We build wafer sorters and process tools for 200 mm semiconductor lines. We need a two-armed transfer robot that lifts, turns and reaches into stations, so that one arm takes a wafer out and the other puts the next one in.

1. Volume is 120 robots a year. This is a premium product: uptime counts before price, but we will question waste.
2. It handles 200 mm wafers to SEMI M1 in SEMI E1 cassettes of 6.35 mm pitch. It may touch either face only within 3 mm of the edge.
3. Each hand carries 2 kg, for test plates with a wafer's outline and edge.
4. Both hands serve stations with wafer centres up to 650 mm from the turning axis, spread over 340°, at 900 to 1,170 mm above the foot. They enter and leave in a straight line.
5. Turning with wafers aboard, it stays within a radius of 550 mm.
6. It lifts at 400 mm/s, turns at 260°/s and reaches a peak of at least 1,300 mm/s outward. Repeatability is ±0.1 mm.
7. It reports which slots of a cassette are filled before a hand enters.
8. It works in a Class 100 room. No cable or hose may cross a joint in the open.
9. If power or air fails, wafers stay held and the arms do not sink.
10. It stands within 350 mm square on four M10 bolts, set on a 244 mm square. It weighs at most 55 kg.
11. Supplies are 200 V and air at 5 bar. The motors are rated at 800 W together at most. The controller stands in a separate cabinet.
12. Routine adjustments are made on the standing robot, with covers off and hand tools.

The maker should have CNC machining, sheet-metal work, grinding and assembly in house, with suppliers for castings, mouldings, welding, finishing, circuit boards and standard drive parts.

# The design

**What the stations ask of the arms**

1. *Links of 185 mm.* A wafer's centre lies 380 mm beyond the wrist. Folded, its far edge is 480 mm from the turning axis. Two equal links opened to 76.7° add 2 × 185 × sin 76.7° = 360 mm, so the centre reaches 740 mm. Links of 150 mm would reach 672 mm, but they fail at mapping. The slot sensor sits behind wrist A and looks backward. The turret turns its back to the cassette and arm A draws back. With 185 mm links the lens gets to 452 mm, and its 150 mm range covers the near edge of a wafer at 650 mm, which is at 550 mm. With 150 mm links it would see only to 534 mm.

2. *One motor per arm.* Belts on 70:35 and 22:44 teeth turn the elbow at twice the shoulder's angle and the wrist at half the elbow's, so the hand stays radial. A second 100 W motor in each arm would bring the total from 800 to 1,000 W and put weight at the elbow. A linear slide would also run straight, but its open track would lie beside the wafers.

3. *Shoulders side by side, 150 mm apart.* Coaxial shoulders would stack two reducers and nested shafts. Side by side, both drives share one level. The price is a C-shaped bracket that carries hand B above hand A. Its post stands 168 mm off the centre line, 68 mm clear of a wafer's edge. The forks' top faces are 30 mm apart.

**Lifting without raising the lowest slot**

4. *Ball screw, 20 × 10, with the motor beside it.* An in-line motor with its shaft (126 + 30 mm) and the thrust bearings (18 mm) on top would start the screw at least 39 mm higher than the nut's lowest place allows. The upper hand's lowest plane would then rise from 885 to 924 mm, above the 900 mm slot. So the 400 W motor stands shaft down beside the screw, on a 24:24 belt.
   - Speed: 400 mm/s ÷ 10 mm = 2,400 rpm.
   - Force: about 32 kg moves with both payloads (estimate), and 5 m/s² upward needs 32 × 14.8 = 474 N. The drive gives 700 N rated.

5. *Carriage as a frame.* The payloads at full reach give 2 × 19.6 N × 0.74 m = 29 N·m. With the arms' own weight it is about 60 N·m (estimate), and 60 × 14.8 ÷ 9.8 = 90 N·m while the lift speeds up. The screw stands 97 mm off the turn axis, so lifting adds up to 474 N × 0.097 m = 46 N·m. Two size-20 rails take both on blocks 80 mm apart: 136 ÷ 0.08 = 1,700 N over both rails. A 10 mm cross plate ties the 12 mm cheeks, so the shelf is pushed and pulled by 90 ÷ 0.155 = 580 N instead of bending them.

**Turning 340° and still stopping softly**

6. *Hollow strain wave unit, size 25, 50:1, behind a 40:60 belt.* The 200 W motor runs at 3,250 rpm, for moments above its rated 3,000 and well under its limit of 6,000. With one loaded arm out the inertia is about 2.2 kg·m² (estimate). Full speed in 0.35 s takes 2.2 × 4.54 ÷ 0.35 = 29 N·m, against 33 rated.

7. *Stop on a loose ring.* Fixed 40 mm buffers in the dog's path, at the same 88 mm radius, would take 2 × 40 ÷ 88 rad = 52° and leave less than 308°. Instead the dog meets the 10 mm arm of a loose ring, and that arm lies between the buffers. They take ½ × 2.2 × 4.54² = 23 J.

**Belts that must not jump**

8. *Shoulder drives.* Each 100 W motor drives a hollow size-17 unit, 50:1, through 30:45 teeth. About 5 kg brought to 1.3 m/s in 0.2 s needs 5 × 6.5 × 0.37 = 12 N·m, against 16 rated. A fixed hollow post rises through the unit and holds the 70-tooth pulley on a keyed taper.

9. *HTD 5M belts with steel cords, 25 and 18 mm wide.* The turn's peak torque puts about 60 N·m on the shoulder pulley: 60 ÷ 0.0557 = 1,080 N. Twelve teeth bear about 1,125 N (estimate), only 4% more, so this is not shown: the belt maker's tooth rating must confirm it, or the turn's peak torque come down. An eccentric roller tightens each belt.

10. *Elbow and wrist on matched angular contact pairs.* The elbow's pulley is also its hub, which sets the bearings 32 mm apart. At the wrist they are 15 mm apart.

**Holding a wafer by its edge**

11. *Short crescent fork.* There is 6.35 − 0.725 = 5.6 mm between wafers. Only a 3 mm ledge goes under one, with 1.3 mm on either side. The wafer's centre lies beyond the tips, so a finger grips before the lift. A spring closes it with 60 N and air opens it.

**Air and cables**

12. *Inward draught.* The sinking 148 mm column displaces 0.0172 m² × 0.4 m/s = 25 m³/h. The fan moves about 30 m³/h through its F9 filter, so air enters at the 1 mm column gap and the joints' labyrinths. Lip seals would rub and shed.

13. *Cables up the axis.* A chain of 55 mm radius, nine diameters of the 6 mm motor cables, ends on the turn axis. One slack coil in the column takes the twist. Tubes and leads pass through the hollow posts.

**Making**

- Plates, links and brackets: 6061, milled. At 240 of each link a year a casting die would not pay, and the seats need machining anyway.
- Column, collar, hubs and pulleys: turned; pulleys in 7075, toothed on the mill.
- Hollow joint posts: 303, and 420 at the shoulder, turned.
- Forks: 7075, milled 6 mm thick.
- Casings and lids: 5052, laser-cut, with the casings folded. Turret covers: 304, rolled.
- Corner posts, cross plate, chain post, clip hanger, buffer blocks and board mount: sawn from 6061 bar, then drilled or tapped.
- Bought: servos, reducers, screw, rails, bearings, belts, chain, valves, grippers, sensors, fan and filter.

**Assembly and service**

1. Connector box, uprights with rails and cheeks, cross plate and chain go on the foot.
2. Lift drive, then the shelf with its turn drive, then the column and top plate.
3. The turret is built on the bench and lowered on the column.
4. Each arm is built outward; the hands are aimed before the links are closed.
5. Casings go on last.

The shoulder motors sit on slides whose bolts a spanner reaches from the side. Changing such a motor means lifting the turret off.

**Check against the brief**

- Volume: met by processes without dedicated moulds. Cost: not costed. Uptime: not shown; the lives of belts, cables and reducers, and the time to change a shoulder motor, have to be worked out.
- Edge contact: met. The ledge and the pad each touch 2.0 mm of a centred wafer. Against the rim of the 201 mm seat they touch 100.5 − 98 = 2.5 mm, which leaves 0.5 mm for tolerances. That is why the forks' relief inside the ledge is 196 mm across: at 194 mm the ledge would touch 3.5 mm there, 0.5 mm too much. A pad's toe 0.5 mm longer would touch 3.0 mm, with nothing to spare.
- 2 kg: met with the arm folded. At full reach and full turning speed it needs 2 × 4.54² × 0.74 = 30 N, and friction gives about 28 to 35 N (estimate): missed as a safe rating there. A plate could fly off, so the controller, which is not in the model yet, must fold a loaded arm before it turns, as the 550 mm radius asks anyway; full speed then needs 2 × 4.54² × 0.38 = 16 N outward and the 0.35 s start 2 × 4.54 ÷ 0.35 × 0.38 = 10 N sideways, together 19 N. As the lift speeds up, the plate tips about the ledge's ends, 62 mm behind its centre and 36 mm from the toe: 2 × 14.8 × 62 ÷ 36 = 51 N, against the grip's 60 N.
- Reach: met, 740 mm with either hand. Heights: met, 885 to 1,195 mm for both. Turn: met, 340°.
- Straight entry: met by the belt ratios.
- Turning radius: met, 480 mm folded.
- Speeds: lift and turn met, with the motors at 2,400 and 3,250 rpm; outward peak met, about 1,400 mm/s: from a folded start at rated torque the shoulder reaches full speed some 20° out (estimate), and 0.37 × 4.05 × cos 20° = 1.41 m/s; even at 29° it would be 1.31 m/s.
- Repeatability: to be tested.
- Slot report: met, except within 10° of the middle of the turn's range, where the turret cannot turn its back: missed there. Can the buyer keep cassettes out of those 20°? If not, the turn must grow to 360°, with its stop and cable coil worked out anew.
- Class 100: to be tested. Cables across joints: met; short tails show at the grippers and the slot sensor, where nothing moves against them.
- Power or air failure: met at rest by the grip's spring and the lift motor's brake, which carries 32 × 9.8 × 0.010 ÷ 2π = 0.5 N·m; brakes for 400 W motors hold at least the rated 1.27 N·m. Not shown for a 2 kg plate in mid-move: the grip keeps it only if the turn takes at least 0.15 s to stop, the sinking lift brakes below 7.6 m/s² and the rising lift below about 9.8 m/s², where the plate would float off the ledge, so these stops must be worked out. A broken lift belt would part brake from screw: missed there. About 32 kg would drop and could crush a hand: a spring brake must act on the screw itself and close when the screw stops following the motor, with its room and sensor to be worked out. The model below has neither this brake nor a turn of 360°; the brake, the stops in mid-move, the arm belts' rating, the check of the hand's aim and the buyer's answers on the cassettes hold up its release.
- Footprint: met, 300 mm, with the bolts as given. Mass: estimated at 44 to 48 kg, to be weighed.
- Supplies: met, 200 V, 5 bar and 800 W of motors.
- Adjustment: met for shoulder, upper-link and forearm belts. The forearm's lid is split between roller and hand, at the price of one more seam, because a whole lid would come off only with the hand removed. The part over the roller lifts off with the arm drawn out by 2 × 185 × sin 33.5° = 204 mm. To be tested for the lift and turn belts, whose screws are reached between the uprights.
- Other weak spots, both open: a side collision at the hand can jump a belt unseen by the motor's encoder, so a check of the hand's aim must be devised before release; and stations must place wafers within 0.5 mm because the crescent has no front stop. The buyer must say whether the cassettes hold them so; otherwise the fork needs a longer blade with such a stop.

design.py (build123d, millimetres) builds the pieces and their assembly, and ends with product, the parts list, where each made piece names the folder of its shop programs. Its other words: bodies: what moves as one, the first standing still; joins: how the copies of a body hold; joints: a tree, each at 0 in the pose drawn; couples: gears, screws, belts and cables; cables: drawn only; order: each copy with the way it comes from, and how far; show: about six seconds of the product at work; stands: false if it is held, hung or bolted down; mounted: what a wall, door or bench holds; carries: the load of its use; yearly: how many are made in a year; spec: the ratings, loads, sizes and flows of such a product; turn: leaves its place by turning; drives: what moves each axis; tools: tool points with their payload. Part 1 of 4:

FILE: design.py
"""Dual-arm clean transfer robot: lift, turn, and two belt-coupled arms that stretch along -x."""
import math
from contextlib import contextmanager

from build123d import *


UP, DOWN = (0, 0, 1), (0, 0, -1)
LOW = (Align.CENTER, Align.CENTER, Align.MIN)
PITCH = {2.5: 0.45, 3: 0.5, 4: 0.7, 5: 0.8, 6: 1, 8: 1.25}
CLEAR = {2.5: 2.9, 3: 3.4, 4: 4.5, 5: 5.5, 6: 6.6, 8: 9}
CAP_HEAD = {3: 5.5, 4: 7, 5: 8.5, 6: 10, 8: 13}
BUTTON_HEAD = {3: (5.7, 1.65), 4: (7.6, 2.2)}
HEX_KEY = {2.5: 1.5, 3: 2, 4: 2.5, 5: 3, 6: 4, 8: 5}
SINK = 2.24  # countersunk head, in diameters
SLIP, TIGHT = 0.04, 0.1  # off a spigot that slides in, onto one that is pressed
FIT = 0.02  # a hole is reamed so much under to grip a dowel or bearing, and so much over to take a dowel by hand


def polar(radius, angle, centre=(0, 0)):
    return centre[0] + radius * math.cos(math.radians(angle)), centre[1] + radius * math.sin(math.radians(angle))


def swung(x, y, way, centre=(0, 0)):
    """A point so far along a heading, and so far to its left."""
    return polar(y, way + 90, polar(x, way, centre))


def bolt_circle(d, count, start=0, centre=(0, 0)):
    return [polar(d / 2, start + 360 * k / count, centre) for k in range(count)]


def corners(x, y, centre=(0, 0)):
    return [(centre[0] + i * x, centre[1] + j * y) for i in (-1, 1) for j in (-1, 1)]


def on(z, points):
    """Places on a face that looks up."""
    return [Pos(x, y, z) for x, y in points]


def under(z, points):
    """Places on a face that looks down."""
    return [Pos(x, y, z) * Rot(180, 0, 0) for x, y in points]


def facing(point, normal):
    """A place on an upright face: its z is the face's normal, its x points up."""
    return Plane(origin=point, x_dir=UP, z_dir=normal).location


def radial(d, z, angles):
    return [facing((*polar(d / 2, a), z), (*polar(1, a), 0)) for a in angles]


def octagon(across, cut, radius):
    """Corner circles of a square with its corners cut."""
    h = across / 2 - radius
    s = across / 2 - cut - radius * math.tan(math.radians(22.5))
    return [(x, y, radius) for x, y in ((s, -h), (h, -s), (h, s), (s, h), (-s, h), (-h, s), (-h, -s), (-s, -h))]


def inset(circles, wall):
    return [(x, y, r - wall) for x, y, r in circles]


# ---------------------------------------------------------------- axes
TABLE = 605
LIFT_STROKE, LIFT_POSE, OVERRUN = 340, 38, 5
TURN_RANGE = 340
LINK, SHOULDER_Y, STRETCH = 185, 75, 360
ARM_POSE = 33.5  # of the upper links, from sideways
ARM_MOST = math.degrees(math.asin(STRETCH / (2 * LINK)))
ELBOW_X, ELBOW_Y = polar(LINK, 90 + ARM_POSE, (0, SHOULDER_Y))
WRIST_X = 2 * ELBOW_X
PAYLOAD = 2
SUPPLY_TUBE, TUBE = 4, 3  # air

# ---------------------------------------------------------------- base
FOOT, FOOT_CUT, FOOT_T = 300, 30, 12
ANCHOR_D, ANCHORS = 11, corners(122, 122)
LEVELLERS = corners(136, 108) + corners(108, 136)
BODY, BODY_CUT, SKIN, BEND_R, SEAM = 260, 40, 1.5, 3, 0.5
INNER = BODY / 2 - SKIN
CASING_Z = FOOT_T + SEAM
CASING_ROWS, CASING_SEAM_Y = (20, 210, 400, 591), 10
CASING_SEAM_HOLES = [facing((s * BODY / 2, -CASING_SEAM_Y, z), (s, 0, 0)) for s in (-1, 1) for z in CASING_ROWS]
CASING_FACE_HOLES = [facing((0, -BODY / 2, z), (0, -1, 0)) for z in (CASING_ROWS[0], CASING_ROWS[-1])]
EARTH_HOLES = [facing((x, -BODY / 2, z), (0, -1, 0)) for x, z in ((-81, 160), (-77, 122))]
REAR_EARTH_HOLES = [facing((-70, -BODY / 2, 122), (0, -1, 0))]
SHELF_EARTH, TURRET_EARTH, TOP_EARTH, BOX_EARTH = (30, -55), (-45, -28), (112, 62), (57, 24)
FOOT_EARTHS = [(10, -62), (-90, -62), (70, 70), TOP_EARTH]
WINDOW_W, WINDOW_H, WINDOW_AT = 82, 102, (41, 93)
TOP_T = 20
TOP_Z = TABLE - TOP_T
TOP_SLOTS, TOP_SLOT, TOP_STRAP = corners(52, 119), (22, 10), (124, -50)
TOP_SLOT_DEEP = 12  # blind, so that no air leaves the base here
TOP_RELIEF_R, TOP_RELIEF_W, TOP_RELIEF_DEEP = 100, 24, 12
TOP_EDGE_HOLES = [facing((0, s * INNER, CASING_ROWS[-1] - TOP_Z), (0, s, 0)) for s in (-1, 1)] + [
    facing((s * INNER, y, CASING_ROWS[-1] - TOP_Z), (s, 0, 0)) for s in (-1, 1) for y in (-CASING_SEAM_Y, CASING_SEAM_Y)]
COLUMN_D, RING_D, RING_T, RING_GAP = 148, 166, 10, 1
COLUMN_RING = [(COLUMN_D + 2 * RING_GAP, 0, 0.5), (RING_D - 0.3, 0, 0.5), (RING_D - 0.3, RING_T), (COLUMN_D + 2 * RING_GAP, RING_T, 0.5)]
RING_BOLTS = bolt_circle(158, 2, 40)
FRAME_H = TOP_Z - FOOT_T
UPRIGHT_T, UPRIGHT_W, RAIL_SEAT = 16, 90, 1
UPRIGHT_BOLTS, UPRIGHT_DOWELS = corners(120, 35), corners(120, 20)
POST_D, POSTS = 16, corners(104, 101)
RAIL_X, RAIL_L, RAIL_Z, RAIL_PITCH, RAIL_H = INNER - UPRIGHT_T + RAIL_SEAT, 520, 295, 60, 17.5  # size 20 profile rail
RAIL_HOLES = [k * RAIL_PITCH for k in range(-4, 5)]
BLOCK_H, BLOCK_HOLES, BLOCK_Z = 30, corners(18, 16), (120, 200)
BUFFER_D, BUFFER_H = 20, 25
LOW_BUFFERS, TOP_BUFFERS = [(-78, 0), (78, 0)], [(-48, 78), (48, 78)]
SILL, SILL_Y, SILL_BOLTS = (40, 10, 16), INNER - 5, [(-13, 0), (13, 0)]
BOX_X, BOX_TOP, BOX_EAR, BOX_T, BOX_FLOOR = (-6, 87), 148, (34, 60, 192), 20, 4
BOX_BOLTS = [(x, -INNER + BOX_T / 2) for x in (14, 74)]
SOCKETS, SOCKET_BARREL, SOCKET_HOLE, SOCKET_PITCH = [(57, 119), (57, 73)], 20.6, 21.5, 23  # MIL-DTL-38999 series II, shell 14
FAN_AT, FAN_PITCH, AIR_AT = (20, 64), 32, (27, 116)
VENT_D, VENT_HUB, VENT_SPOKES, SPOKE_W = 38, 14, 8, 1.5
# Through its filter the fan draws more than the 25 m3/h that the sinking column displaces, so room air flows in at every joint
FAN_T, FAN_BOLTS, FILTER_T, FILTER_FLANGE, FILTER_CUT = 28, corners(FAN_PITCH / 2, FAN_PITCH / 2, FAN_AT), 18, 3, 14
CLIP_BORE, SMALL_CLIP_BORE, CLIP_WALL, CLIP_LEG, BOX_CLIP = 20, 18, 1.4, 8, (40, 182)  # each clip grips its bundle
BOARD, BOARD_HOLES, BOARD_GAP, BASE_BOARD_AT = (54, 30, 1.6), corners(23.5, 11.5), 6, (-45, -70)
HOST_PLUG, OUTPUT_PLUGS = (0, 11.5), [(-15.5, 11.5), (15.5, 11.5)]
ARM_PLUGS, SENSOR_PLUGS = [(-7, 3), (7, 3)], [(-10, -5), (0, -5), (10, -5)]

# ---------------------------------------------------------------- belts and motors
BELT_FORM = {3: (0.38, 0.8, 1.9, 1.28), 5: (0.57, 1.17, 3, 2.06)}  # HTD pitch: land and back from the pitch line, groove width and depth; the 5M grooves are zero-gap
TIP_R, BELT_TOOTH = {3: 0.35, 5: 0.55}, {3: (0.87, 1.17), 5: (1.5, 2.06)}  # the round of a pulley's tips; radius and height of a belt's tooth
FLANGE = 1.2
PILLAR_D, PILLAR_H = 16, 39
PILLAR = [(0, 0), (PILLAR_D, 0, 0.5), (PILLAR_D, PILLAR_H, 0.5), (0, PILLAR_H)]
SERVO_100 = dict(side=40, length=85, flange=5, pilot=30, circle=46, bolt=4, bolts=2, shaft=8, reach=25)
SERVO_200 = dict(side=60, length=95, flange=6, pilot=50, circle=70, bolt=5, bolts=4, shaft=14, reach=30)
SERVO_400 = dict(SERVO_200, length=126)
PULLEY_30 = dict(teeth=30, pitch=3, face=10.3, hub=20, hub_l=7.5, bore=8)
PULLEY_40 = dict(teeth=40, pitch=3, face=10.3, hub=28, hub_l=7.5, bore=14)
PULLEY_24 = dict(teeth=24, pitch=5, face=17, hub=27, hub_l=8, bore=14)
PULLEY_24_SCREW = dict(PULLEY_24, bore=12, plain=True)  # without flanges, so that the belt slides on
LIFT_BELT_TEETH, TURN_BELT_TEETH, SHOULDER_BELT_TEETH = 50, 100, 88
SLACK = 3  # a motor slides so far to tighten its belt


def pitch_r(teeth, pitch=3):
    return teeth * pitch / (2 * math.pi)


def tooth_d(teeth, pitch=3):
    return round(2 * (pitch_r(teeth, pitch) - BELT_FORM[pitch][0]), 2)


def groove_circle(teeth, pitch=3):
    _, _, width, depth = BELT_FORM[pitch]
    return tooth_d(teeth, pitch) - 2 * depth + width


def tip_angle(teeth, pitch=3):
    """From a groove to the centre of the round on the tip beside it."""
    a, b, c = groove_circle(teeth, pitch) / 2, tooth_d(teeth, pitch) / 2 - TIP_R[pitch], BELT_FORM[pitch][2] / 2 + TIP_R[pitch]
    return math.degrees(math.acos((a * a + b * b - c * c) / (2 * a * b)))


def servo_bolts(servo, turn=0, centre=(0, 0)):
    return bolt_circle(servo["circle"], servo["bolts"], 45 + turn, centre)


# ---------------------------------------------------------------- lift drive and carriage
SCREW_AT, SCREW_D, SCREW_LEAD = (0, 97), 20, 10
LIFT_CENTRES, LIFT_WAY = 65, 194
LIFT_MOTOR_AT = polar(LIFT_CENTRES, LIFT_WAY, SCREW_AT)
LIFT_PLATE_Z, LIFT_PLATE_T = FOOT_T + PILLAR_H, 12
LIFT_SEAT = LIFT_PLATE_Z + LIFT_PLATE_T
LIFT_PLATE = [(-86, 39, 9), (-25, 39, 9), (36, 62, 9), (36, 116, 10), (-60, 116, 10), (-89, 109, 6)]
LIFT_PILLARS = [(-86, 39), (-25, 39), (36, 62), (36, 112)]
THRUST_BEARING, FLOAT_BEARING = (15, 32, 9), (10, 26, 8)
SUPPORT_H = 22
SCREW_SUPPORT = [(32, 0, 0.5), (56, 0, 0.5), (56, SUPPORT_H, 0.5), (26, SUPPORT_H, 0.5), (26, 2 * THRUST_BEARING[2]), (32, 2 * THRUST_BEARING[2])]
SUPPORT_BOLTS = bolt_circle(45, 4, 45)
SCREW_Z = LIFT_SEAT + 2 * THRUST_BEARING[2]
FLOAT, JOURNAL = 1.5, FLOAT_BEARING[0] - 0.01  # the top journal slides in its bearing, and its shoulder stays so far below it
SCREW_L = TOP_Z - FLOAT - SCREW_Z
BALL_SCREW = [(0, -58), (12, -58, 0.5), (12, -30), (15, -30, 0.5), (15, 0), (SCREW_D, 0), (SCREW_D, SCREW_L - 2), (12, SCREW_L - 2), (12, SCREW_L), (JOURNAL, SCREW_L), (JOURNAL, SCREW_L + 11, 0.5), (0, SCREW_L + 11)]
NUT_BOLTS = [polar(23.5, a) for a in (0, 45, 135, 180, 225, 315)]
SHELF_TOP, SHELF_T = TOP_Z - BUFFER_H - OVERRUN - (LIFT_STROKE - LIFT_POSE), 14
SHELF_Z = SHELF_TOP - SHELF_T
CHEEK_X, CHEEK_T, CHEEK_W = RAIL_X - BLOCK_H, 12, 50
CHEEK_Z = FOOT_T + BUFFER_H + OVERRUN + LIFT_POSE
CHEEK_H = SHELF_Z - CHEEK_Z
CHEEK_BOLTS = corners(CHEEK_X - CHEEK_T / 2, 16)
CHEEK_DOWELS = [(CHEEK_X - CHEEK_T / 2, 0)]  # on the master rail's side; the other cheek finds its place as the screws are tightened
# The cross plate ties the cheeks into a frame, so that the arms' moment reaches the shelf as a push and a pull.
CROSS_Y, CROSS_T, CROSS_Z, CROSS_H, CROSS_ROWS = CHEEK_W / 2, 10, 121, 87, (128, 160, 200)
# The energy chain hangs in a U between a post on the foot and an anchor on the cross plate; its moving end lies on the turn axis.
CHAIN, CHAIN_INSIDE, CHAIN_PITCH, CHAIN_LINKS, CHAIN_R = (23, 33), (17, 25), 20, 18, 55
CHAIN_WAY, CHAIN_ENDS, CHAIN_BOLT_Y, CHAIN_BOLT_Z = -40, (158, 292), 6.5, 8
CHAIN_BOW = (sum(CHAIN_ENDS) - (CHAIN_LINKS + 2) * CHAIN_PITCH + math.pi * CHAIN_R) / 2
CHAIN_POST, CHAIN_POST_BOLTS = (12, 35, CHAIN_ENDS[1] - FOOT_T), [(0, -10), (0, 10)]
CHAIN_POST_X = 2 * CHAIN_R + CHAIN[0] / 2 + CHAIN_POST[0] / 2
CHAIN_ANCHOR_X, CHAIN_ANCHOR_H, CHAIN_ANCHOR_BOLTS = -32, 30, [(-26, 136), (-12, 136)]
FLAG_T, FLAG_Y, FLAG_X, FLAG_REACH, FLAG_H, FLAG_FOOT, VANE_Z = 1.5, 36, (62, 83), 103, 17, 18, 5
FLAG_BOLTS = [(67, 48), (78, 48)]
LIMIT_Z = (SHELF_Z - FLAG_H - LIFT_POSE - 2, SHELF_Z - VANE_Z + LIFT_STROKE - LIFT_POSE + 2)
LIMIT_Y, LIMIT_HOLES = FLAG_Y + FLAG_T / 2, [(-9.5, 0), (9.5, 0)]

# ---------------------------------------------------------------- turn drive and column but for the column's top
REDUCER_25 = dict(flange=115, flange_t=9, circle=102, bolt=4, body=90, depth=27.5, out_z=21, out=76, recess=40, out_circle=57, in_z=-33.5, input=42, in_circle=35.5, shaft=35, bore=29)
REDUCER_17 = dict(flange=84, flange_t=7, circle=74, bolt=3, body=64, depth=28.5, out_z=20, out=54, recess=29, out_circle=40, in_z=-35.5, input=32, in_circle=25.5, shaft=24, bore=19)
REDUCTION, REDUCER_BOLTS, PILOT, OUT_SPIGOT = 50, 12, 2, 1.7
TURN_TEETH, INPUT_TEETH, INPUT_H, INPUT_SEAT, INPUT_WEB = 60, 45, 12, 7, 3.2
TURN_CENTRES, TURN_WAY = 74.4, 243
TURN_MOTOR_AT = polar(TURN_CENTRES, TURN_WAY)
MOTOR_PLATE = [(27, -27, 4), (27, 27, 4), (12, 42, 9), (-25, 46, 6), (-25, -46, 6), (12, -42, 9)]  # sinks past the connector box
MOTOR_PLATE_T, MOTOR_PLATE_SLOTS = 8, corners(16, 42, (-4, 0))
MOTOR_PLATE_Z = SHELF_Z - PILLAR_H - MOTOR_PLATE_T
TURN_PILLARS = [swung(x, y, TURN_WAY, TURN_MOTOR_AT) for x, y in MOTOR_PLATE_SLOTS]
COLUMN_BORE, COLLAR_BORE, SPIGOT = 140, 128, 22
FOOT_Z, FOOT_RIM, FOOT_FLOOR, LINER_D, FOOT_SPIGOT = SHELF_TOP + REDUCER_25["out_z"], 8, 11, 27, REDUCER_25["recess"] - SLIP
COLUMN_FOOT = [(LINER_D, 2, 0.5), (36.5, 2), (36.5, -OUT_SPIGOT), (FOOT_SPIGOT, -OUT_SPIGOT, 0.3), (FOOT_SPIGOT, 0), (COLUMN_D, 0, 0.5), (COLUMN_D, FOOT_RIM), (COLUMN_BORE - SLIP, FOOT_RIM),
               (COLUMN_BORE - SLIP, FOOT_RIM + SPIGOT, 1), (COLLAR_BORE, FOOT_RIM + SPIGOT, 0.5), (COLLAR_BORE, FOOT_FLOOR), (LINER_D, FOOT_FLOOR, 0.5)]
LINER, LINER_BOLTS = [(23, -77, 0.6), (LINER_D - 0.1, -77, 0.5), (LINER_D - 0.1, 0), (49, 0), (49, 2, 0.5), (23, 2, 1)], bolt_circle(42, 3, 15)
AIR_HOLE, AIR_HOLES = 12, [polar(52, TURN_WAY + a) for a in (-90, 0, 90)]  # the fan draws on the turret and the links through these
# The turn's stop: a dog under the column trips a sensor half a degree past the range, and a degree later meets the arm of a loose ring.
# The arm lies between two buffers, which take the 23 J of a loaded turret at full speed in 11 mm.
STOP_BORE, STOP_D, STOP_RING_H, STOP_ARM, STOP_HEAD, STOP_H = REDUCER_25["flange"] + 0.5, 128, 13, 10, (76, 100), 21
STOP_R, STOP_Z, STOP_BUFFER_L, STOP_BLOCK, STOP_BLOCK_BOLTS = sum(STOP_HEAD) / 2, 11, 40, (30, 20, STOP_H), [(-8, 2), (8, 2)]
STOP_BLOCK_Y = STOP_ARM / 2 + STOP_BUFFER_L + STOP_BLOCK[1] / 2
STOP_BLOCKS = [Rot(0, 0, TURN_WAY) * Pos(STOP_R, 0) * Rot(0, 0, turn) * Pos(0, STOP_BLOCK_Y) for turn in (0, 180)]
STOP_RELIEF, STOP_RELIEF_X, STOP_RELIEF_DEEP = (58, 136), 79, 4  # in the top plate
DOG_X, DOG_W, DOG_T, DOG_ANGLE, DOG_BOLTS = (46.5, 60), 52, 7, 180 - TURN_RANGE / 2 - 0.5, [(55, y) for y in (-17, 0, 17)]
# The flanks of the dog's tooth lie flat on the arm's sides, outside the fillets at its root.
STOP_FILLET, DOG_FLANK, DOG_FLANK_ANGLE, DOG_TOOTH_R, DOG_TOOTH_H = 4.5, (68, 71.5), DOG_ANGLE - 1, 2, 9
DOG_TOOTH = [(*swung(x, -s * (STOP_ARM / 2 + DOG_TOOTH_R), s * DOG_FLANK_ANGLE), DOG_TOOTH_R) for s in (-1, 1) for x in DOG_FLANK[::-s]]
TURN_SENSOR, TURN_SENSOR_PITCH, TURN_SENSOR_Z, TURN_SENSOR_GAP = (5, 30), 0.5, 17, 1
SHELF = [(CHEEK_X - 2, -23, 5), (CHEEK_X - 2, 52, 5), (28, 116, 8), (-28, 116, 8), (2 - CHEEK_X, 52, 5), (-9 - CHEEK_X, -24, -6),
         *[(*swung(STOP_HEAD[1], y, TURN_WAY), 4) for y in (-62, 62)]]
TURRET_Z, TURRET_TOP, COLLAR_H = 693, 758, 52
COLUMN_Z = FOOT_Z + FOOT_RIM
COLUMN_H = TURRET_Z - COLLAR_H - COLUMN_Z
COLUMN = [(COLUMN_BORE, 0, 0.5), (COLUMN_D, 0, 0.3), (COLUMN_D, COLUMN_H, 0.3), (COLUMN_BORE, COLUMN_H, 0.5)]
FOOT_ANGLES, COLLAR_ANGLES = [a + 90 * k for k in range(4) for a in (30, 60)], [15 + 30 * k for k in range(12)]
COLUMN_LOW_HOLES, COLUMN_TOP_HOLES = radial(COLUMN_D, SPIGOT / 2, FOOT_ANGLES), radial(COLUMN_D, COLUMN_H - SPIGOT / 2, COLLAR_ANGLES)
COLUMN_HOLES = COLUMN_LOW_HOLES + COLUMN_TOP_HOLES
FOOT_HOLES = radial(COLUMN_BORE, FOOT_RIM + SPIGOT / 2, FOOT_ANGLES)
COLLAR_HOLES = radial(COLUMN_BORE, -SPIGOT / 2, COLLAR_ANGLES)
COLLAR = [(COLLAR_BORE, -SPIGOT, 0.5), (COLUMN_BORE - SLIP, -SPIGOT, 1), (COLUMN_BORE - SLIP, 0), (COLUMN_D, 0, 0.3), (COLUMN_D, COLLAR_H + PILOT, 0.5), (COLLAR_BORE, COLLAR_H + PILOT, 0.5)]
COLLAR_BOLTS = [polar(69, a) for a in (0, 60, 125, 180, 240, 305)]

# ---------------------------------------------------------------- turret
TURRET_END, TURRET_BELLY = 64, 92
TURRET = [(0, -SHOULDER_Y, TURRET_END), (0, 0, TURRET_BELLY), (0, SHOULDER_Y, TURRET_END), (0, 0, TURRET_BELLY)]
TURRET_SLOPE = math.degrees(math.asin((TURRET_BELLY - TURRET_END) / SHOULDER_Y))  # of the flats
TURRET_SEAM, TURRET_ROWS, TURRET_HOLE = 17, (7, 58), 5  # seam along the flat, screw rows, screws from the seam
SHOULDERS = [(0, -SHOULDER_Y), (0, SHOULDER_Y)]
FLOOR_T = 12
DECK_Z = TURRET_Z + FLOOR_T + PILLAR_H
DECK_T, DECK_SEAT, DECK_SEAT_D = TURRET_TOP - DECK_Z, 4, 90
REDUCER_Z = TURRET_TOP - DECK_SEAT
BELLY_PILLARS, END_PILLARS, PILLAR_SEAT = corners(80, 18), [(0, -128), (0, 128)], 1  # the end pillars line the deck up with the floor
TURRET_PILLARS, END_PILLAR_H = BELLY_PILLARS + END_PILLARS, PILLAR_H + 2 * PILLAR_SEAT
END_PILLAR = [(0, 0), (PILLAR_D - SLIP, 0, 0.3), (PILLAR_D - SLIP, END_PILLAR_H, 0.3), (0, END_PILLAR_H)]
SHOULDER_CENTRES, SHOULDER_WAY = 75.4, 64
SHOULDER_MOTOR_AT = polar(SHOULDER_CENTRES, SHOULDER_WAY, SHOULDERS[0])
# A motor hangs on a slide that lies on the floor. A spanner reaches the slide's bolts from the side when the covers are off
MOTOR_SLIDE = [(-28, -30, 5), (-2, -30, 5), (23, -12, 5), (23, 2, 5), (16, 16, 5.5), (-22, 16, 5.5)]
MOTOR_SLIDE_T, MOTOR_SLIDE_BOLTS, MOTOR_WINDOW = 5, [(-26, -29), (-4, -29)], (SERVO_100["side"] + SLACK + 1, SERVO_100["side"] + 1)
BAR, BAR_BOLTS, BAR_END, HANGER_AT, HANGER_L = (20, 10), [(-5, 0), (5, 0)], 9, (25, 48), 160  # a flat bar holds the harness below the motors' plugs
CABLE_WAY, CABLE_WAY_DEEP, CABLE_HOLE = 16, 7, 12
# The turret's board stands behind a cover and faces it, so that its plugs, fuse and screws are at hand
BOARD_MOUNT, BOARD_MOUNT_BOLTS, BOARD_FROM, BOARD_ALONG = (BOARD[0], BOARD[1] + 2, 8), (-18, 6), 33.6, -48
TURRET_BOARD = Plane((*swung(BOARD_FROM, BOARD_ALONG, TURRET_SLOPE, SHOULDERS[1]), DECK_Z - BOARD_MOUNT[1] / 2), (*polar(1, 90 + TURRET_SLOPE), 0), (*polar(1, TURRET_SLOPE), 0)).location
HOST_SLOT, HOST_SLOT_AT = (26, 12), swung(9, BOARD_ALONG, TURRET_SLOPE, SHOULDERS[1])  # passes the board's 10-way plug
VALVE, VALVE_AT, VALVE_BOLTS = (44, 26, 16), (-48, -40), [(-14, -7), (2, -7)]
# A shoulder's pin meets a buffer pad near each stretched end, where the arm has 1.5 J at full speed; past the folded pose it coasts freely
SHOULDER_STOP_R, SHOULDER_PIN, SHOULDER_PIN_DEEP, SHOULDER_STOP_OVER, SHOULDER_STOP_DEEP = 52, 8, 11.5, 2, 7
STOP_PAD_W, STOP_PAD_H, STOP_PAD_ARC = SHOULDER_PIN + 1, 6, 12
STOP_PAD_FROM = ARM_MOST + SHOULDER_STOP_OVER + math.degrees((SHOULDER_PIN + STOP_PAD_W) / 2 / SHOULDER_STOP_R)
# At every joint of the arms a tongue runs in a groove, as a labyrinth seal
SHOULDER_GROOVE, SHOULDER_GROOVE_DEEP, SHOULDER_RING_H, SHOULDER_TONGUE = (117, 125), 3, 9, 3.5
SHOULDER_RING = [(86, -DECK_SEAT + 0.5), (DECK_SEAT_D + TIGHT, -DECK_SEAT + 0.5, 0.5), (DECK_SEAT_D + TIGHT, 0), (SHOULDER_GROOVE[1] - 1, 0),
                 (SHOULDER_GROOVE[1] - 1, SHOULDER_RING_H + SHOULDER_TONGUE, 0.3), (SHOULDER_GROOVE[0] + 1, SHOULDER_RING_H + SHOULDER_TONGUE, 0.3), (SHOULDER_GROOVE[0] + 1, SHOULDER_RING_H), (86, SHOULDER_RING_H, 0.5)]


def on_turret(along, z, depth=0):
    """A place on the turret's near right flat, so far along it from the end's round."""
    x, y = polar(along, 90 - TURRET_SLOPE, polar(TURRET_END - depth, -TURRET_SLOPE, SHOULDERS[0]))
    return facing((x, y, z), (*polar(1, -TURRET_SLOPE), 0))


def turret_holes(z, depth=0):
    """The two screws of one cover in a row."""
    return [on_turret(TURRET_SEAM + TURRET_HOLE, z, depth), Rot(0, 0, 180) * on_turret(TURRET_SEAM - TURRET_HOLE, z, depth)]


FLOOR_EDGE_HOLES = [Rot(0, 0, a) * p for a in (0, 180) for p in turret_holes(TURRET_ROWS[0], SKIN)]
DECK_EDGE_HOLES = [Rot(0, 0, a) * p for a in (0, 180) for p in turret_holes(TURRET_ROWS[1] - FLOOR_T - PILLAR_H, SKIN)]

# ---------------------------------------------------------------- links
UPPER_Z, FOREARM_Z, LINK_H, LID = 768, 820, 40, 2
LINK_WALL, LINK_FLOOR = 6.5, 6
UPPER = [(0, 0, 65), (LINK, 0, 45)]
FOREARM = [(0, 0, 46), (LINK, 0, 46)]
UPPER_SCREWS = [(-61.5, 0), (0, -61.5), (0, 61.5), (110, -49.5), (110, 49.5)]
CAP_SCREWS = [(LINK, -41.5), (LINK + 41.5, 0), (LINK, 41.5)]
CAP_R, CAP_BACK = 42, 15  # the cover's seam lies under the forearm, so that it comes off a built arm
FOREARM_SCREWS = [(x, y) for x in (5, 125) for y in (-42.5, 42.5)]
WRIST_SEAM, WRIST_CAP_SCREWS = 135, [(145, -42.5), (145, 42.5), (LINK + 42.5, 0)]  # the seam lies between roller and hand, so that the forearm's cover lifts off a built arm
# The inside of the links
BOSS_D, BOSS_H, STEADY_BEARING = 76, 14, (17, 26, 5)
LINK_PAD, LINK_PAD_END = 9, 45  # the floor is thicker at a link's near end
# HTD 5M belts with high-flex cords. The turn's peak torque, with one loaded arm out, pulls 1080 N in the upper link's and 730 N in the forearm's;
# twelve teeth bear 1125 and 810 N. The cables pass under the pulleys.
ARM_PITCH, BELT_Z, BELT_PLAY = 5, 10.5, 0.2
UPPER_BELT = dict(large=70, small=35, teeth=133, width=25, idler=(112, 16.8), plug=(80, -23), drop=103)
FOREARM_BELT = dict(large=44, small=22, teeth=111, width=18, idler=(110, 11.1), plug=(116, 19), drop=137)
TEETH_Z, UPPER_TEETH_H, FOREARM_TEETH_H = BELT_Z - BELT_PLAY, UPPER_BELT["width"] + 2 * BELT_PLAY, FOREARM_BELT["width"] + 2 * BELT_PLAY
# A roller bears on each belt's back. A ring spanner turns and holds its eccentric from above; the throw takes up 1.4 mm of belt or more either way.
IDLER_D, IDLER_BEARING, IDLER_SEATS, THROW, IDLER_PAD, IDLER_PAD_D = 50, (25, 37, 7), (1, 12.5), 1.5, 11, 30
IDLER_PLAY = 0.02  # end play of the inner rings under the circlip
ROLLER_SEAT, ROLLER_Z = IDLER_BEARING[1] - FIT, BELT_Z - IDLER_PAD
ROLLER_TOP = ROLLER_Z + UPPER_BELT["width"] + 0.5
ROLLER = [(ROLLER_SEAT, ROLLER_Z - 1, 0.3), (IDLER_D + 2, ROLLER_Z - 1), (IDLER_D + 2, ROLLER_Z), (IDLER_D, ROLLER_Z), (IDLER_D, ROLLER_TOP, 0.5), (ROLLER_SEAT, ROLLER_TOP, 0.3),
          (ROLLER_SEAT, IDLER_SEATS[1]), (33, IDLER_SEATS[1]), (33, IDLER_SEATS[0] + IDLER_BEARING[2]), (ROLLER_SEAT, IDLER_SEATS[0] + IDLER_BEARING[2])]
CIRCLIP_Z, CIRCLIP_T, CIRCLIP_GROOVE = IDLER_SEATS[1] + IDLER_BEARING[2], 1.2, (23.9, 1.3)  # DIN 471, 25 x 1.2
ECCENTRIC_H, ECCENTRIC_FLATS, ECCENTRIC_HEX_H, ECCENTRIC_SUNK = 28.5, 21, 6, 8.5
ECCENTRIC = [(0, 0), (28, 0, 0.3), (28, IDLER_SEATS[0]), (IDLER_BEARING[0] - FIT, IDLER_SEATS[0]), (IDLER_BEARING[0] - FIT, ECCENTRIC_H, 0.3), (0, ECCENTRIC_H)]
# Lead and tube part in each link, on a stub under the cover, and the switches' leads in each hand. A plug passes every post.
PLUG, PLUG_SIDE, PLUG_EAR, PLUG_STUB, UNION = (14, 6, 3), 7.5, 1.5, (8, 34), (6, 20)
PIVOT_BEARING, HUB_D, HUB_H, ELBOW_HUB_H, HUB_BORE = (25, 37, 7), 58, 22, 39, 33
PIVOT_FIT = 0.01  # the hubs' seats are bored to M6, so that they barely close the thin outer rings
HUB_SEAT, HUB_SEAT_H = PIVOT_BEARING[1] - PIVOT_FIT, PIVOT_BEARING[2]
# A spacer is ground equal to its own hub's measured shoulder, within 0.002, and stays with it; the lock nut draws the matched bearings up back to back, to their own preload.
HUB_BOLTS, PULLEY_BOLTS = bolt_circle(48, 6, 30), bolt_circle(48, 6)
AIM_HOLE, AIM_SUNK = 4.8, 3.5  # 35 teeth against 6 screws clock a forearm within 0.9 degree, and its holes' play does the rest
POST_FLANGE, POST_FLANGE_H, POST_BORE, POST_NECK, POST_SEAT, POST_SLOT = 46, 9, 16, 27.4, 1, (12, 6.5)
POST_BOLTS = bolt_circle(36, 4, 45)
POST_Z = LINK_FLOOR - POST_SEAT
ELBOW_HUB_Z, WRIST_HUB_Z = 15, 25  # above the link's underside
NUT_H, SMALL_NUT_H = 7, 5  # DIN 981 lock nuts KM5 and KM2
POST_PULLEY_H, POST_FLAT, D_PLAY, POST_D_BORE = TEETH_Z + FOREARM_TEETH_H - PILOT, 11.5, 0.1, 25.05  # the play at the flat lines a hand up before the nut is tightened
SEAL_GROOVE, SEAL_GAP, SEAL_TOP, SEAL_FLANGE = (63, 71), 0.4, 7, (76, 3)  # the groove's roof lies so far above the link
SEAL_BORE, SEAL_IN, SEAL_OUT = HUB_D + 2 * SEAL_GAP, SEAL_GROOVE[0] + 2 * SEAL_GAP, SEAL_GROOVE[1] - 2 * SEAL_GAP
SEAL_RING = [(SEAL_BORE, -SEAL_FLANGE[1], 0.5), (SEAL_FLANGE[0], -SEAL_FLANGE[1], 0.3), (SEAL_FLANGE[0], 0), (SEAL_OUT, 0), (SEAL_OUT, SEAL_TOP - 0.5, 0.3), (SEAL_IN, SEAL_TOP - 0.5, 0.3), (SEAL_IN, LID), (SEAL_BORE, LID)]
ELBOW_RING_H, ELBOW_RING_BOLTS = 9, bolt_circle(67, 3, 60)
ELBOW_RING = [(HUB_D + 0.2, 0, 0.5), (76, 0, 0.5), (76, ELBOW_RING_H, 0.5), (HUB_D + 0.2, ELBOW_RING_H)]
ELBOW_GROOVE_DEEP = UPPER_Z + LINK_H + SEAL_TOP - FOREARM_Z + ELBOW_RING_H
# The shoulder pulley is keyed, and drawn on a taper of 1 in 10 by its lock nut. 12 kN hold 73 N m without play, against a peak of 60; the key bears 45 more.
TAPER_D, TAPER_L, TAPER, TAPER_TIGHT = STEADY_BEARING[0], 12, 0.1, 0.03
KEY, KEY_FLOOR, KEY_ROOF = (10, 4), 6.2, 10.4  # DIN 6885 A, 4 x 4 x 10
SHOULDER_POST_Z, SHOULDER_PULLEY_Z, SHOULDER_NUT_Z = TURRET_Z + FLOOR_T - POST_SEAT, UPPER_Z + BOSS_H + 1, TAPER_L + 2.5
SHOULDER_POST_SEAT = SHOULDER_PULLEY_Z - SHOULDER_POST_Z
SHOULDER_POST_H, KEY_Z = SHOULDER_POST_SEAT + SHOULDER_NUT_Z + SMALL_NUT_H + 1, SHOULDER_POST_SEAT + TAPER_L / 2
SHOULDER_POST = [(10, 0, 1.5), (42 - SLIP, 0, 0.3), (42 - SLIP, 6, 0.3), (18, 6), (18, SHOULDER_POST_SEAT - 6), (TAPER_D, SHOULDER_POST_SEAT - 6), (TAPER_D, SHOULDER_POST_SEAT),
                 (TAPER_D - TAPER * TAPER_L, SHOULDER_POST_SEAT + TAPER_L), (15, SHOULDER_POST_SEAT + TAPER_L), (15, SHOULDER_POST_H, 0.7), (10, SHOULDER_POST_H, 1)]
SHOULDER_POST_BOLTS, SHOULDER_POST_DOWELS = bolt_circle(30, 6, -30)[:5], bolt_circle(33, 2)  # none over the cable way


def post_profile(hub_z, stack):
    seat, top = hub_z - POST_Z, hub_z - POST_Z + stack + NUT_H
    return [(POST_BORE, 0, 0.5), (POST_FLANGE - SLIP, 0, 0.3), (POST_FLANGE - SLIP, POST_FLANGE_H, 0.3), (POST_NECK, POST_FLANGE_H), (POST_NECK, seat), (25, seat), (25, top, 1), (POST_BORE, top, 1)]


def hub_bore(height):
    """The two bearing seats, from the top down."""
    return [(HUB_SEAT, height, 0.3), (HUB_SEAT, height - HUB_SEAT_H), (HUB_BORE, height - HUB_SEAT_H), (HUB_BORE, HUB_SEAT_H), (HUB_SEAT, HUB_SEAT_H), (HUB_SEAT, 0, 0.3)]


def spacer_profile(hub_height):
    """Its own bore keeps it central; its ends touch the inner rings only."""
    length = hub_height - 2 * HUB_SEAT_H
    return [(25.1, 0), (HUB_BORE - 1, 0, 1.7), (HUB_BORE - 1, length, 1.7), (25.1, length)]


def blank_d(teeth, pitch=3):
    return math.ceil(tooth_d(teeth, pitch)) + 3


def input_profile(teeth, unit):
    rim, seat = blank_d(teeth), unit["input"]
    return [(unit["bore"], INPUT_WEB), (seat, INPUT_WEB), (seat, 0, 0.3), (rim, 0), (rim, INPUT_H), (seat, INPUT_H, 0.3), (seat, INPUT_SEAT), (unit["bore"], INPUT_SEAT)]


ELBOW_POST, WRIST_POST = post_profile(ELBOW_HUB_Z, ELBOW_HUB_H + POST_PULLEY_H), post_profile(WRIST_HUB_Z, HUB_H)
PIVOT_HUB = [(HUB_D - SLIP, 0, 0.5), (HUB_D - SLIP, HUB_H, 0.5), *hub_bore(HUB_H)]
SPACER, ELBOW_SPACER, IDLER_SPACER = (spacer_profile(height) for height in (HUB_H, ELBOW_HUB_H, CIRCLIP_Z - IDLER_SEATS[0] - IDLER_PLAY))
# Pulley blanks, before their teeth are cut
TURN_PULLEY, INPUT_PULLEY = input_profile(TURN_TEETH, REDUCER_25), input_profile(INPUT_TEETH, REDUCER_17)
SHOULDER_RIM, WRIST_RIM, POST_RIM = (blank_d(teeth, ARM_PITCH) for teeth in (UPPER_BELT["large"], FOREARM_BELT["large"], FOREARM_BELT["small"]))
SHOULDER_SKIRT, ELBOW_SKIRT, WRIST_SKIRT = (TEETH_Z - z for z in (SHOULDER_PULLEY_Z - UPPER_Z, ELBOW_HUB_Z, WRIST_HUB_Z))  # where the teeth begin, below each hub
TAPER_BORE, TAPER_BORE_L = TAPER_D - TAPER_TIGHT, TAPER_L + 1.7
TAPER_END = round(TAPER_BORE - TAPER * TAPER_BORE_L, 2)
SHOULDER_PULLEY = [(TAPER_BORE, 0), (100, 0), (100, SHOULDER_SKIRT, 0.5), (SHOULDER_RIM, SHOULDER_SKIRT), (SHOULDER_RIM, SHOULDER_SKIRT + UPPER_TEETH_H), (100, SHOULDER_SKIRT + UPPER_TEETH_H, 0.5),
                   (100, SHOULDER_NUT_Z), (TAPER_END, SHOULDER_NUT_Z), (TAPER_END, TAPER_BORE_L)]
WEB_HOLE, WEB_HOLES = 26, bolt_circle(68, 6, 30)  # they also take a puller's claws
ELBOW_PULLEY = [(POST_FLANGE + 1, 0), (POST_FLANGE + 1, ELBOW_SKIRT, 0.3), (HUB_D - SLIP, ELBOW_SKIRT), (HUB_D - SLIP, ELBOW_HUB_H, 0.5), *hub_bore(ELBOW_HUB_H)]
WRIST_WEB = 10
WRIST_PULLEY = [(31, -WRIST_WEB, 0.5), (59, -WRIST_WEB), (59, WRIST_SKIRT, 0.3), (WRIST_RIM, WRIST_SKIRT), (WRIST_RIM, WRIST_SKIRT + FOREARM_TEETH_H), (HUB_D, WRIST_SKIRT + FOREARM_TEETH_H, 0.3), (HUB_D, 0), (31, 0)]
POST_PULLEY = [(22, 0), (28.5, 0), (28.5, POST_PULLEY_H - FOREARM_TEETH_H), (POST_RIM, POST_PULLEY_H - FOREARM_TEETH_H), (POST_RIM, POST_PULLEY_H), (22, POST_PULLEY_H)]


def belt_lead(size):
    """How far past a whole tooth a link's belt has come, from the far side of its large pulley to that of its small one."""
    large, small = pitch_r(size["large"], ARM_PITCH), pitch_r(size["small"], ARM_PITCH)
    slope = math.asin((large - small) / LINK)
    return (math.pi / 2 * (large + small) + slope * (large - small) + LINK * math.cos(slope)) % ARM_PITCH


POST_GROOVE_TURN = -math.degrees(belt_lead(FOREARM_BELT) / pitch_r(FOREARM_BELT["small"], ARM_PITCH))  # from the post pulley's flat
SHOULDER_GROOVE_TURN = math.degrees(belt_lead(UPPER_BELT) / pitch_r(UPPER_BELT["large"], ARM_PITCH))  # from the shoulder pulley's keyway

# ---------------------------------------------------------------- wrists and hands, about their wrist's axis
WRIST_Z, WRIST_R, PLATE_H = 864, 40, 16
HAND_Z, HAND_PITCH = 896, 30  # top of the lower fork, and from there to the upper
WRIST_SEAT = FOREARM_Z + WRIST_HUB_Z + HUB_H - WRIST_Z
WRIST_GROOVE_DEEP = FOREARM_Z + LINK_H + SEAL_TOP - WRIST_Z
BARREL_H, SENSOR_ARM_T, BARREL_SPIGOT, BARREL_DOWEL = 21, 3, 62, [(-35.5, 0)]
BARREL_GAP = 0.3  # the spigot ends so far short of the wrist plate's seat, so that the plate clamps the sensor arm
BARREL_TOP = BARREL_H + SENSOR_ARM_T + PILOT - BARREL_GAP
BARREL = [(40, WRIST_SEAT), (HUB_D, WRIST_SEAT), (HUB_D, 0, 0.5), (2 * WRIST_R, 0, 0.3), (2 * WRIST_R, BARREL_H), (BARREL_SPIGOT - SLIP, BARREL_H), (BARREL_SPIGOT - SLIP, BARREL_TOP, 0.5), (40, BARREL_TOP, 0.5)]
PLATE_BOSS = HAND_Z - WRIST_Z - BARREL_H - SENSOR_ARM_T
PLATE_FLOOR, NOSE = 6, -193
WRIST_PLATE = [(0, 0, WRIST_R), (-70, 88, 20), (NOSE + 3, 105, 3), (NOSE + 3, 45, 3), (-99, 34, -8)]
WRIST_POCKET = [(0, 0, 33), (-70, 88, 13), (NOSE + 14, 94, 7), (NOSE + 14, 56, 7), (-99, 34, -15)]
WRIST_SCREWS = [polar(36.5, 42), polar(36.5, 222), (-66, 103), (-95, 45.5), (-177, 45.5), (-177, 104.5)]
WRIST_SLOT = (-135, SHOULDER_Y)  # the lower hand's tube and lead drop through here
MAPPER_AT, MAPPER = (85, 68), (14, 16, 26)
MAPPER_HOLE_D, MAPPER_HOLE_DEEP, MAPPER_HOLE_WALL = 5.5, 32, 1  # the hole passes the sensor's 3-way plug, and leaves this wall over the barrel's seat
MAPPER_HOLE = radial(2 * (WRIST_R + 2), PILOT + MAPPER_HOLE_WALL + MAPPER_HOLE_D / 2 - PLATE_BOSS, [60])
HAND_PLUGS = {-1: (-100, 84), 1: (-139, 0)}  # in the wrist plate and in the bracket's arm
MAPPER_BOLTS, MAPPER_SOCKET, MAPPER_SOCKET_Z = [(0, -4.5), (0, 4.5)], (5, 3, 3), 5
SENSOR_ARM = [(0, 0, WRIST_R), (47, 19, -10), (96, 32, 3), (96, 75, 3), (78, 75, 3), (70, 66, -5), (30, 46, 15)]
BRACKET_H, BRACKET_FLOOR, BRACKET_X, BRACKET_Y = 18, 9, (-164, -99), (93, 113)
BRACKET_POST_AT, BRACKET_POST_R = (sum(BRACKET_X) / 2, sum(BRACKET_Y) / 2), (6, 3)  # inner and outer edges
BRACKET_POST = (BRACKET_X[1] - BRACKET_X[0], BRACKET_Y[1] - BRACKET_Y[0], HAND_Z + HAND_PITCH - WRIST_Z - BRACKET_H)
BRACKET_BOLTS, BRACKET_DOWELS, BRACKET_BORE = [(-23, 0), (23, 0)], [(-13, 0), (13, 0)], 13
BRACKET_FOOT = [(0, 0, WRIST_R), (-102, 110, 3), (-161, 110, 3), (-161, 83, 3)]
BRACKET_FOOT_POCKET = [(0, 0, 33), (-82, 80, 7), (-117, 94, -7), (-131.5, 103, 7), (-133, 85, 7)]
BRACKET_FOOT_SCREWS = [polar(36.5, 52), polar(36.5, 232), (-68, 83), (-152, 84)]
BRACKET_ARM = [(-102, 110, 3), (-161, 110, 3), (-170, -36, -6), (NOSE + 3, -45, 3), (NOSE + 3, -105, 3), (-129, -78, 30)]
BRACKET_ARM_POCKET = [(-114, 78, 7), (-117.5, 92, -7), (-131.5, 103, 7), (-145.5, 92, -7), (-149, 78, 7), (-170, -36, -14), (NOSE + 14, -57, 7), (NOSE + 14, -93, 7), (-129, -78, 22)]
BRACKET_ARM_SCREWS = [(-159.5, 91), (-103.5, 91), (-103.5, -29), (-177, -46), (-177, -104)]
# A hand has its origin on the centre line, under the nose of its wrist piece
FORK_T, FORK_TIP, FORK_W, FORK_MOUTH, FORK_MOUTH_AT = 6, -148, 152, 75, -172
FORK = [(29, -30, 3), (29, 30, 3), (-10, 39, -6), (-19, 47, 3), (-66, 56, -6), (-75, 73, 3), (FORK_TIP + 1, FORK_W / 2 - 1, 1), (FORK_TIP + 1, 1 - FORK_W / 2, 1), (-75, -73, 3), (-66, -56, -6), (-19, -47, 3), (-10, -39, -6)]
BLADE_HOLES = [(x, s * y) for x, y in ((-70, 35), (-78, 57)) for s in (-1, 1)]  # for a longer blade
# SEMI M1 wafer of 200 mm, in a SEMI E1 cassette of 6.35 pitch: only the 3 mm ledge goes under it, and only the pad's toe over it.
WAFER_D, WAFER_AT, WAFER_SEAT, LEDGE = 200, -187, 201, 3
RAMP_H, RAMP_ANGLE = 2.6, 30  # the rim's slope leads a wafer in from the robot's side; the station must place it within 0.5 mm
LAND, LAND_RELIEF = 2, 0.3  # the ledge touches the wafer's back only within its edge exclusion
HAND_BOLTS, HAND_DOWELS = corners(7, 19, (19, 0)), [(19, -8), (19, 8)]
SLIDE, SLIDE_BACK, SLIDE_STROKE, SLIDE_PORT = (52, 23, 26), -7, 3, 11
SLIDE_BOLTS = [(-16, 0), (-50, 0)]
TABLE_X, TABLE_Z, TABLE_H, TABLE_HOLES = SLIDE_BACK - SLIDE[0] - 5, 5, 17, (9, 18)
FINGER_T, FINGER_Z, FINGER_R = 3, 0.5, 103
MOUNT, MOUNT_HOLE_Z, MOUNT_BOLT_Y = (8, 22, 20), TABLE_HOLES[1] - FINGER_Z - FINGER_T, 6.5
MOUNT_X = TABLE_X - MOUNT[0] / 2
FINGER = [(TABLE_X - 0.5, -11, 2), (TABLE_X - 0.5, 11, 2), (-80, 23, 3), (-92, 25, 1), (-92, -25, 1), (-80, -23, 3)]
# The toe stays within the wafer's 3 mm edge exclusion, and meets it 0.4 before the end of the stroke
PAD_BACK, PAD_W, PAD_L, PAD_GAP, TOE_R, TOE_T = -76, 52, 30, 0.3, 98, 1.8
PAD_T, PAD_BOLTS = FINGER_Z + LEDGE - PAD_GAP, [polar(108, s * 10, (WAFER_AT, 0)) for s in (-1, 1)]

# ================================================================ sketches and holes
def tangents(circles):
    """A line wrapped anticlockwise round circles (x, y, r), hollow where r < 0: each circle with the headings in and out."""
    out = [math.atan2(b[1] - a[1], b[0] - a[0]) + math.asin((a[2] - b[2]) / math.dist(a[:2], b[:2])) for a, b in zip(circles, circles[1:] + circles[:1])]
    return [(c, out[k - 1], out[k - 1] + math.copysign((out[k] - out[k - 1]) * math.copysign(1, c[2]) % math.tau, c[2])) for k, c in enumerate(circles)]


def on_round(circle, heading, z=0):
    return Vector(circle[0] + circle[2] * math.sin(heading), circle[1] - circle[2] * math.cos(heading), z)


def wrapped(circles, z=0):
    """The face inside that line."""
    arcs = [[on_round(c, h, z) for h in (a, (a + b) / 2, b)] for c, a, b in tangents(circles)]
    edges = [e for arc, after in zip(arcs, arcs[1:] + arcs[:1]) for e in (Edge.make_three_point_arc(*arc), Edge.make_line(arc[2], after[0]))]
    return Face(Wire(edges))


def chamfered(profile):
    """A turned profile of (diameter, z, chamfer) as points (radius, z)."""
    points, out = [(p[0] / 2, p[1]) for p in profile], []
    for k, (p, given) in enumerate(zip(points, profile)):
        if len(given) < 3:
            out.append(p)
            continue
        for q in (points[k - 1], points[(k + 1) % len(points)]):
            share = given[2] / math.dist(p, q)
            out.append((p[0] + (q[0] - p[0]) * share, p[1] + (q[1] - p[1]) * share))
    return out


def section(profile):
    return Face(Wire.make_polygon([(r, 0, z) for r, z in chamfered(profile)]))


def turned(profile):
    with BuildPart() as piece:
        revolve(section(profile), Axis.Z)
    return piece.part


def slab(circles, z0, z1, mode=Mode.ADD):
    extrude(wrapped(circles, z0), z1 - z0, dir=UP, mode=mode)


def drilled(places, d, depth):
    with Locations(*places):
        Cylinder(d / 2, depth, align=(Align.CENTER, Align.CENTER, Align.MAX), mode=Mode.SUBTRACT)


def tapped(places, size, depth):
    """Blind threads, drilled three pitches deeper."""
    drilled(places, size, depth)
    drilled(places, round(size - PITCH[size], 2), depth + 3 * PITCH[size])


def counterbored(places, size, depth, sunk):
    drilled(places, CLEAR[size], depth)
    drilled(places, CAP_HEAD[size] + 1, sunk)


def countersunk(places, size, depth):
    with Locations(*places):
        CounterSinkHole(CLEAR[size] / 2, SINK * size / 2, depth, 90)


def seat(places, d, depth, lead=0.5):
    """A bore with a lead-in."""
    with Locations(*places):
        Cylinder(d / 2, depth, align=(Align.CENTER, Align.CENTER, Align.MAX), mode=Mode.SUBTRACT)
        Cone(d / 2, d / 2 + lead, lead, align=(Align.CENTER, Align.CENTER, Align.MAX), mode=Mode.SUBTRACT)


def slots(points, length, width, z0, z1, turn=0):
    for x, y in points:
        ends = [(*polar(s * (length - width) / 2, turn, (x, y)), width / 2) for s in (-1, 1)]
        slab(ends, z0, z1, Mode.SUBTRACT)


def ring_groove(sizes, depth):
    """In an underside at z = 0."""
    revolve(section([(sizes[0], 0), (sizes[1], 0), (sizes[1], depth), (sizes[0], depth)]), Axis.Z, mode=Mode.SUBTRACT)


def grooves(teeth, z0, z1, pitch=3, turn=0):
    """Cuts a blank down to its HTD teeth: round grooves that flare into rounded tips."""
    r, tip, half, lean = tooth_d(teeth, pitch) / 2, TIP_R[pitch], BELT_FORM[pitch][2] / 2, tip_angle(teeth, pitch)
    groove, centre = Vector(groove_circle(teeth, pitch) / 2, 0), Vector(polar(r - tip, lean))
    flank, top = centre + (groove - centre).normalized() * tip, Vector(polar(r, lean))
    side = [flank, centre + ((flank + top) / 2 - centre).normalized() * tip, top]
    points = [Vector(p.X, -p.Y) for p in side[::-1]] + [groove - Vector(half, 0)] + side + [polar(r, 180 / teeth), polar(r, 360 / teeth - lean)]
    one = [Edge.make_three_point_arc(*points[k:k + 3]) for k in (0, 2, 4, 6)]
    toothed = Wire([Pos(0, 0, z0) * Rot(0, 0, turn + 360 * k / teeth) * edge for k in range(teeth) for edge in one])
    extrude(Face(Wire.make_circle(r + 4, Plane.XY.offset(z0)), [toothed]), z1 - z0, dir=UP, mode=Mode.SUBTRACT)


def d_bore(d, flat, z0, z1):
    """A bore with a flat toward +x."""
    half = math.sqrt(d * d / 4 - flat * flat)
    edges = [Edge.make_three_point_arc((flat, half, z0), (-d / 2, 0, z0), (flat, -half, z0)), Edge.make_line((flat, -half, z0), (flat, half, z0))]
    extrude(Face(Wire(edges)), z1 - z0, dir=UP, mode=Mode.SUBTRACT)


def shifted(points, by):
    return [(x + by[0], y + by[1]) for x, y in points]


# ================================================================ base
CHAIN_POST_FEET = [swung(CHAIN_POST_X, y, CHAIN_WAY) for _, y in CHAIN_POST_BOLTS]


def make_foot_plate():
    with BuildPart() as foot:
        slab(octagon(FOOT, FOOT_CUT, 4), 0, FOOT_T)
        drilled(on(FOOT_T, ANCHORS), ANCHOR_D, FOOT_T)
        drilled(on(FOOT_T, LEVELLERS), 8, FOOT_T)
        countersunk(under(0, UPRIGHT_BOLTS + POSTS), 8, FOOT_T)
        countersunk(under(0, LIFT_PILLARS + BOX_BOLTS + CHAIN_POST_FEET), 6, FOOT_T)
        drilled(on(FOOT_T, UPRIGHT_DOWELS), 5 - FIT, 8)
        drilled(on(FOOT_T, LOW_BUFFERS), 6, FOOT_T)
        drilled(on(FOOT_T, shifted(SILL_BOLTS, (0, SILL_Y))), 4, FOOT_T)
        tapped(on(FOOT_T, shifted(BOARD_HOLES, BASE_BOARD_AT) + FOOT_EARTHS), 3, 7)
    return foot.part


def upright_ends(z, way, points):
    return (on if way > 0 else under)(z, [p for p in points if p[0] > 0])


UPRIGHT_END_HOLES = upright_ends(0, -1, UPRIGHT_BOLTS) + upright_ends(FRAME_H, 1, UPRIGHT_BOLTS)
UPRIGHT_DOWEL_HOLES = upright_ends(0, -1, UPRIGHT_DOWELS)


def make_upright():
    face = INNER - UPRIGHT_T
    with BuildPart() as upright:
        with Locations((INNER - UPRIGHT_T / 2, 0, 0)):
            Box(UPRIGHT_T, UPRIGHT_W, FRAME_H, align=LOW)
        with Locations((face, 0, 0)):  # the rail lies against this groove's shoulder
            Box(2 * RAIL_SEAT, 20.1, FRAME_H, align=LOW, mode=Mode.SUBTRACT)
        drilled([facing((RAIL_X, 0, RAIL_Z + z - FOOT_T), (-1, 0, 0)) for z in RAIL_HOLES], 5, INNER - RAIL_X)
        tapped([facing((face, LIMIT_Y, z + dz - FOOT_T), (-1, 0, 0)) for z in LIMIT_Z for dz, _ in LIMIT_HOLES], 3, 7)
        tapped([facing((INNER, y, z - FOOT_T), (1, 0, 0)) for y in (-CASING_SEAM_Y, CASING_SEAM_Y) for z in CASING_ROWS[:-1]], 3, 7)
        tapped(UPRIGHT_END_HOLES, 8, 16)
        drilled(UPRIGHT_DOWEL_HOLES, 5 + FIT, 10)
    return upright.part


POST_END_HOLES = under(0, [(0, 0)]) + on(FRAME_H, [(0, 0)])


def make_corner_post():
    with BuildPart() as post:
        Cylinder(POST_D / 2, FRAME_H, align=LOW)
        tapped(POST_END_HOLES, 8, 16)
    return post.part


def make_top_plate():
    with BuildPart() as plate:
        slab(octagon(2 * INNER, BODY_CUT - 0.5, 4), 0, TOP_T)
        drilled(on(TOP_T, [(0, 0)]), COLUMN_D + 3 * RING_GAP, TOP_T)
        drilled(on(TOP_T, [(0, 0)]), RING_D, RING_T)
        drilled(on(TOP_T, RING_BOLTS), 2.5, TOP_T)
        counterbored(on(TOP_T, UPRIGHT_BOLTS + POSTS), 8, TOP_T, 9)
        slots(TOP_SLOTS, *TOP_SLOT, TOP_T - TOP_SLOT_DEEP, TOP_T)
        tapped(on(TOP_T, [TOP_STRAP]), 4, 9)
        with BuildSketch():
            SlotArc(Edge.make_circle(TOP_RELIEF_R, start_angle=135, end_angle=45), TOP_RELIEF_W)
        extrude(amount=TOP_RELIEF_DEEP, mode=Mode.SUBTRACT)
        with BuildSketch():
            with Locations(polar(STOP_RELIEF_X, TURN_WAY)):
                RectangleRounded(*STOP_RELIEF, 7, TURN_WAY)
        extrude(amount=STOP_RELIEF_DEEP, mode=Mode.SUBTRACT)
        seat(under(0, [SCREW_AT]), FLOAT_BEARING[1] - FIT, FLOAT_BEARING[2])
        drilled(under(0, [SCREW_AT]), 20, FLOAT_BEARING[2] + 4)
        tapped(under(0, [TOP_EARTH]), 3, 7)
        tapped(under(0, TOP_BUFFERS), 6, 11)
        tapped(TOP_EDGE_HOLES, 3, 7)
    return plate.part


def make_column_ring():
    with BuildPart() as ring:
        revolve(section(COLUMN_RING), Axis.Z)
        countersunk(on(RING_T, RING_BOLTS), 2.5, RING_T)
    return ring.part


def casing(front):
    with BuildPart() as half:
        slab(octagon(BODY, BODY_CUT, BEND_R + SKIN), CASING_Z, TABLE)
        slab(inset(octagon(BODY, BODY_CUT, BEND_R + SKIN), SKIN), CASING_Z, TABLE, Mode.SUBTRACT)
        split(bisect_by=Plane.XZ.offset(SEAM / 2), keep=Keep.TOP)
        drilled(CASING_SEAM_HOLES + CASING_FACE_HOLES + (EARTH_HOLES if front else REAR_EARTH_HOLES), CLEAR[3], SKIN)
        if front:
            with BuildSketch(Plane.XZ.offset(BODY / 2)):
                with Locations(WINDOW_AT):
                    RectangleRounded(WINDOW_W, WINDOW_H, 2)
            extrude(amount=-SKIN, mode=Mode.SUBTRACT)
    return half.part


def make_front_casing():
    return casing(True)


def make_rear_casing():
    return casing(False)
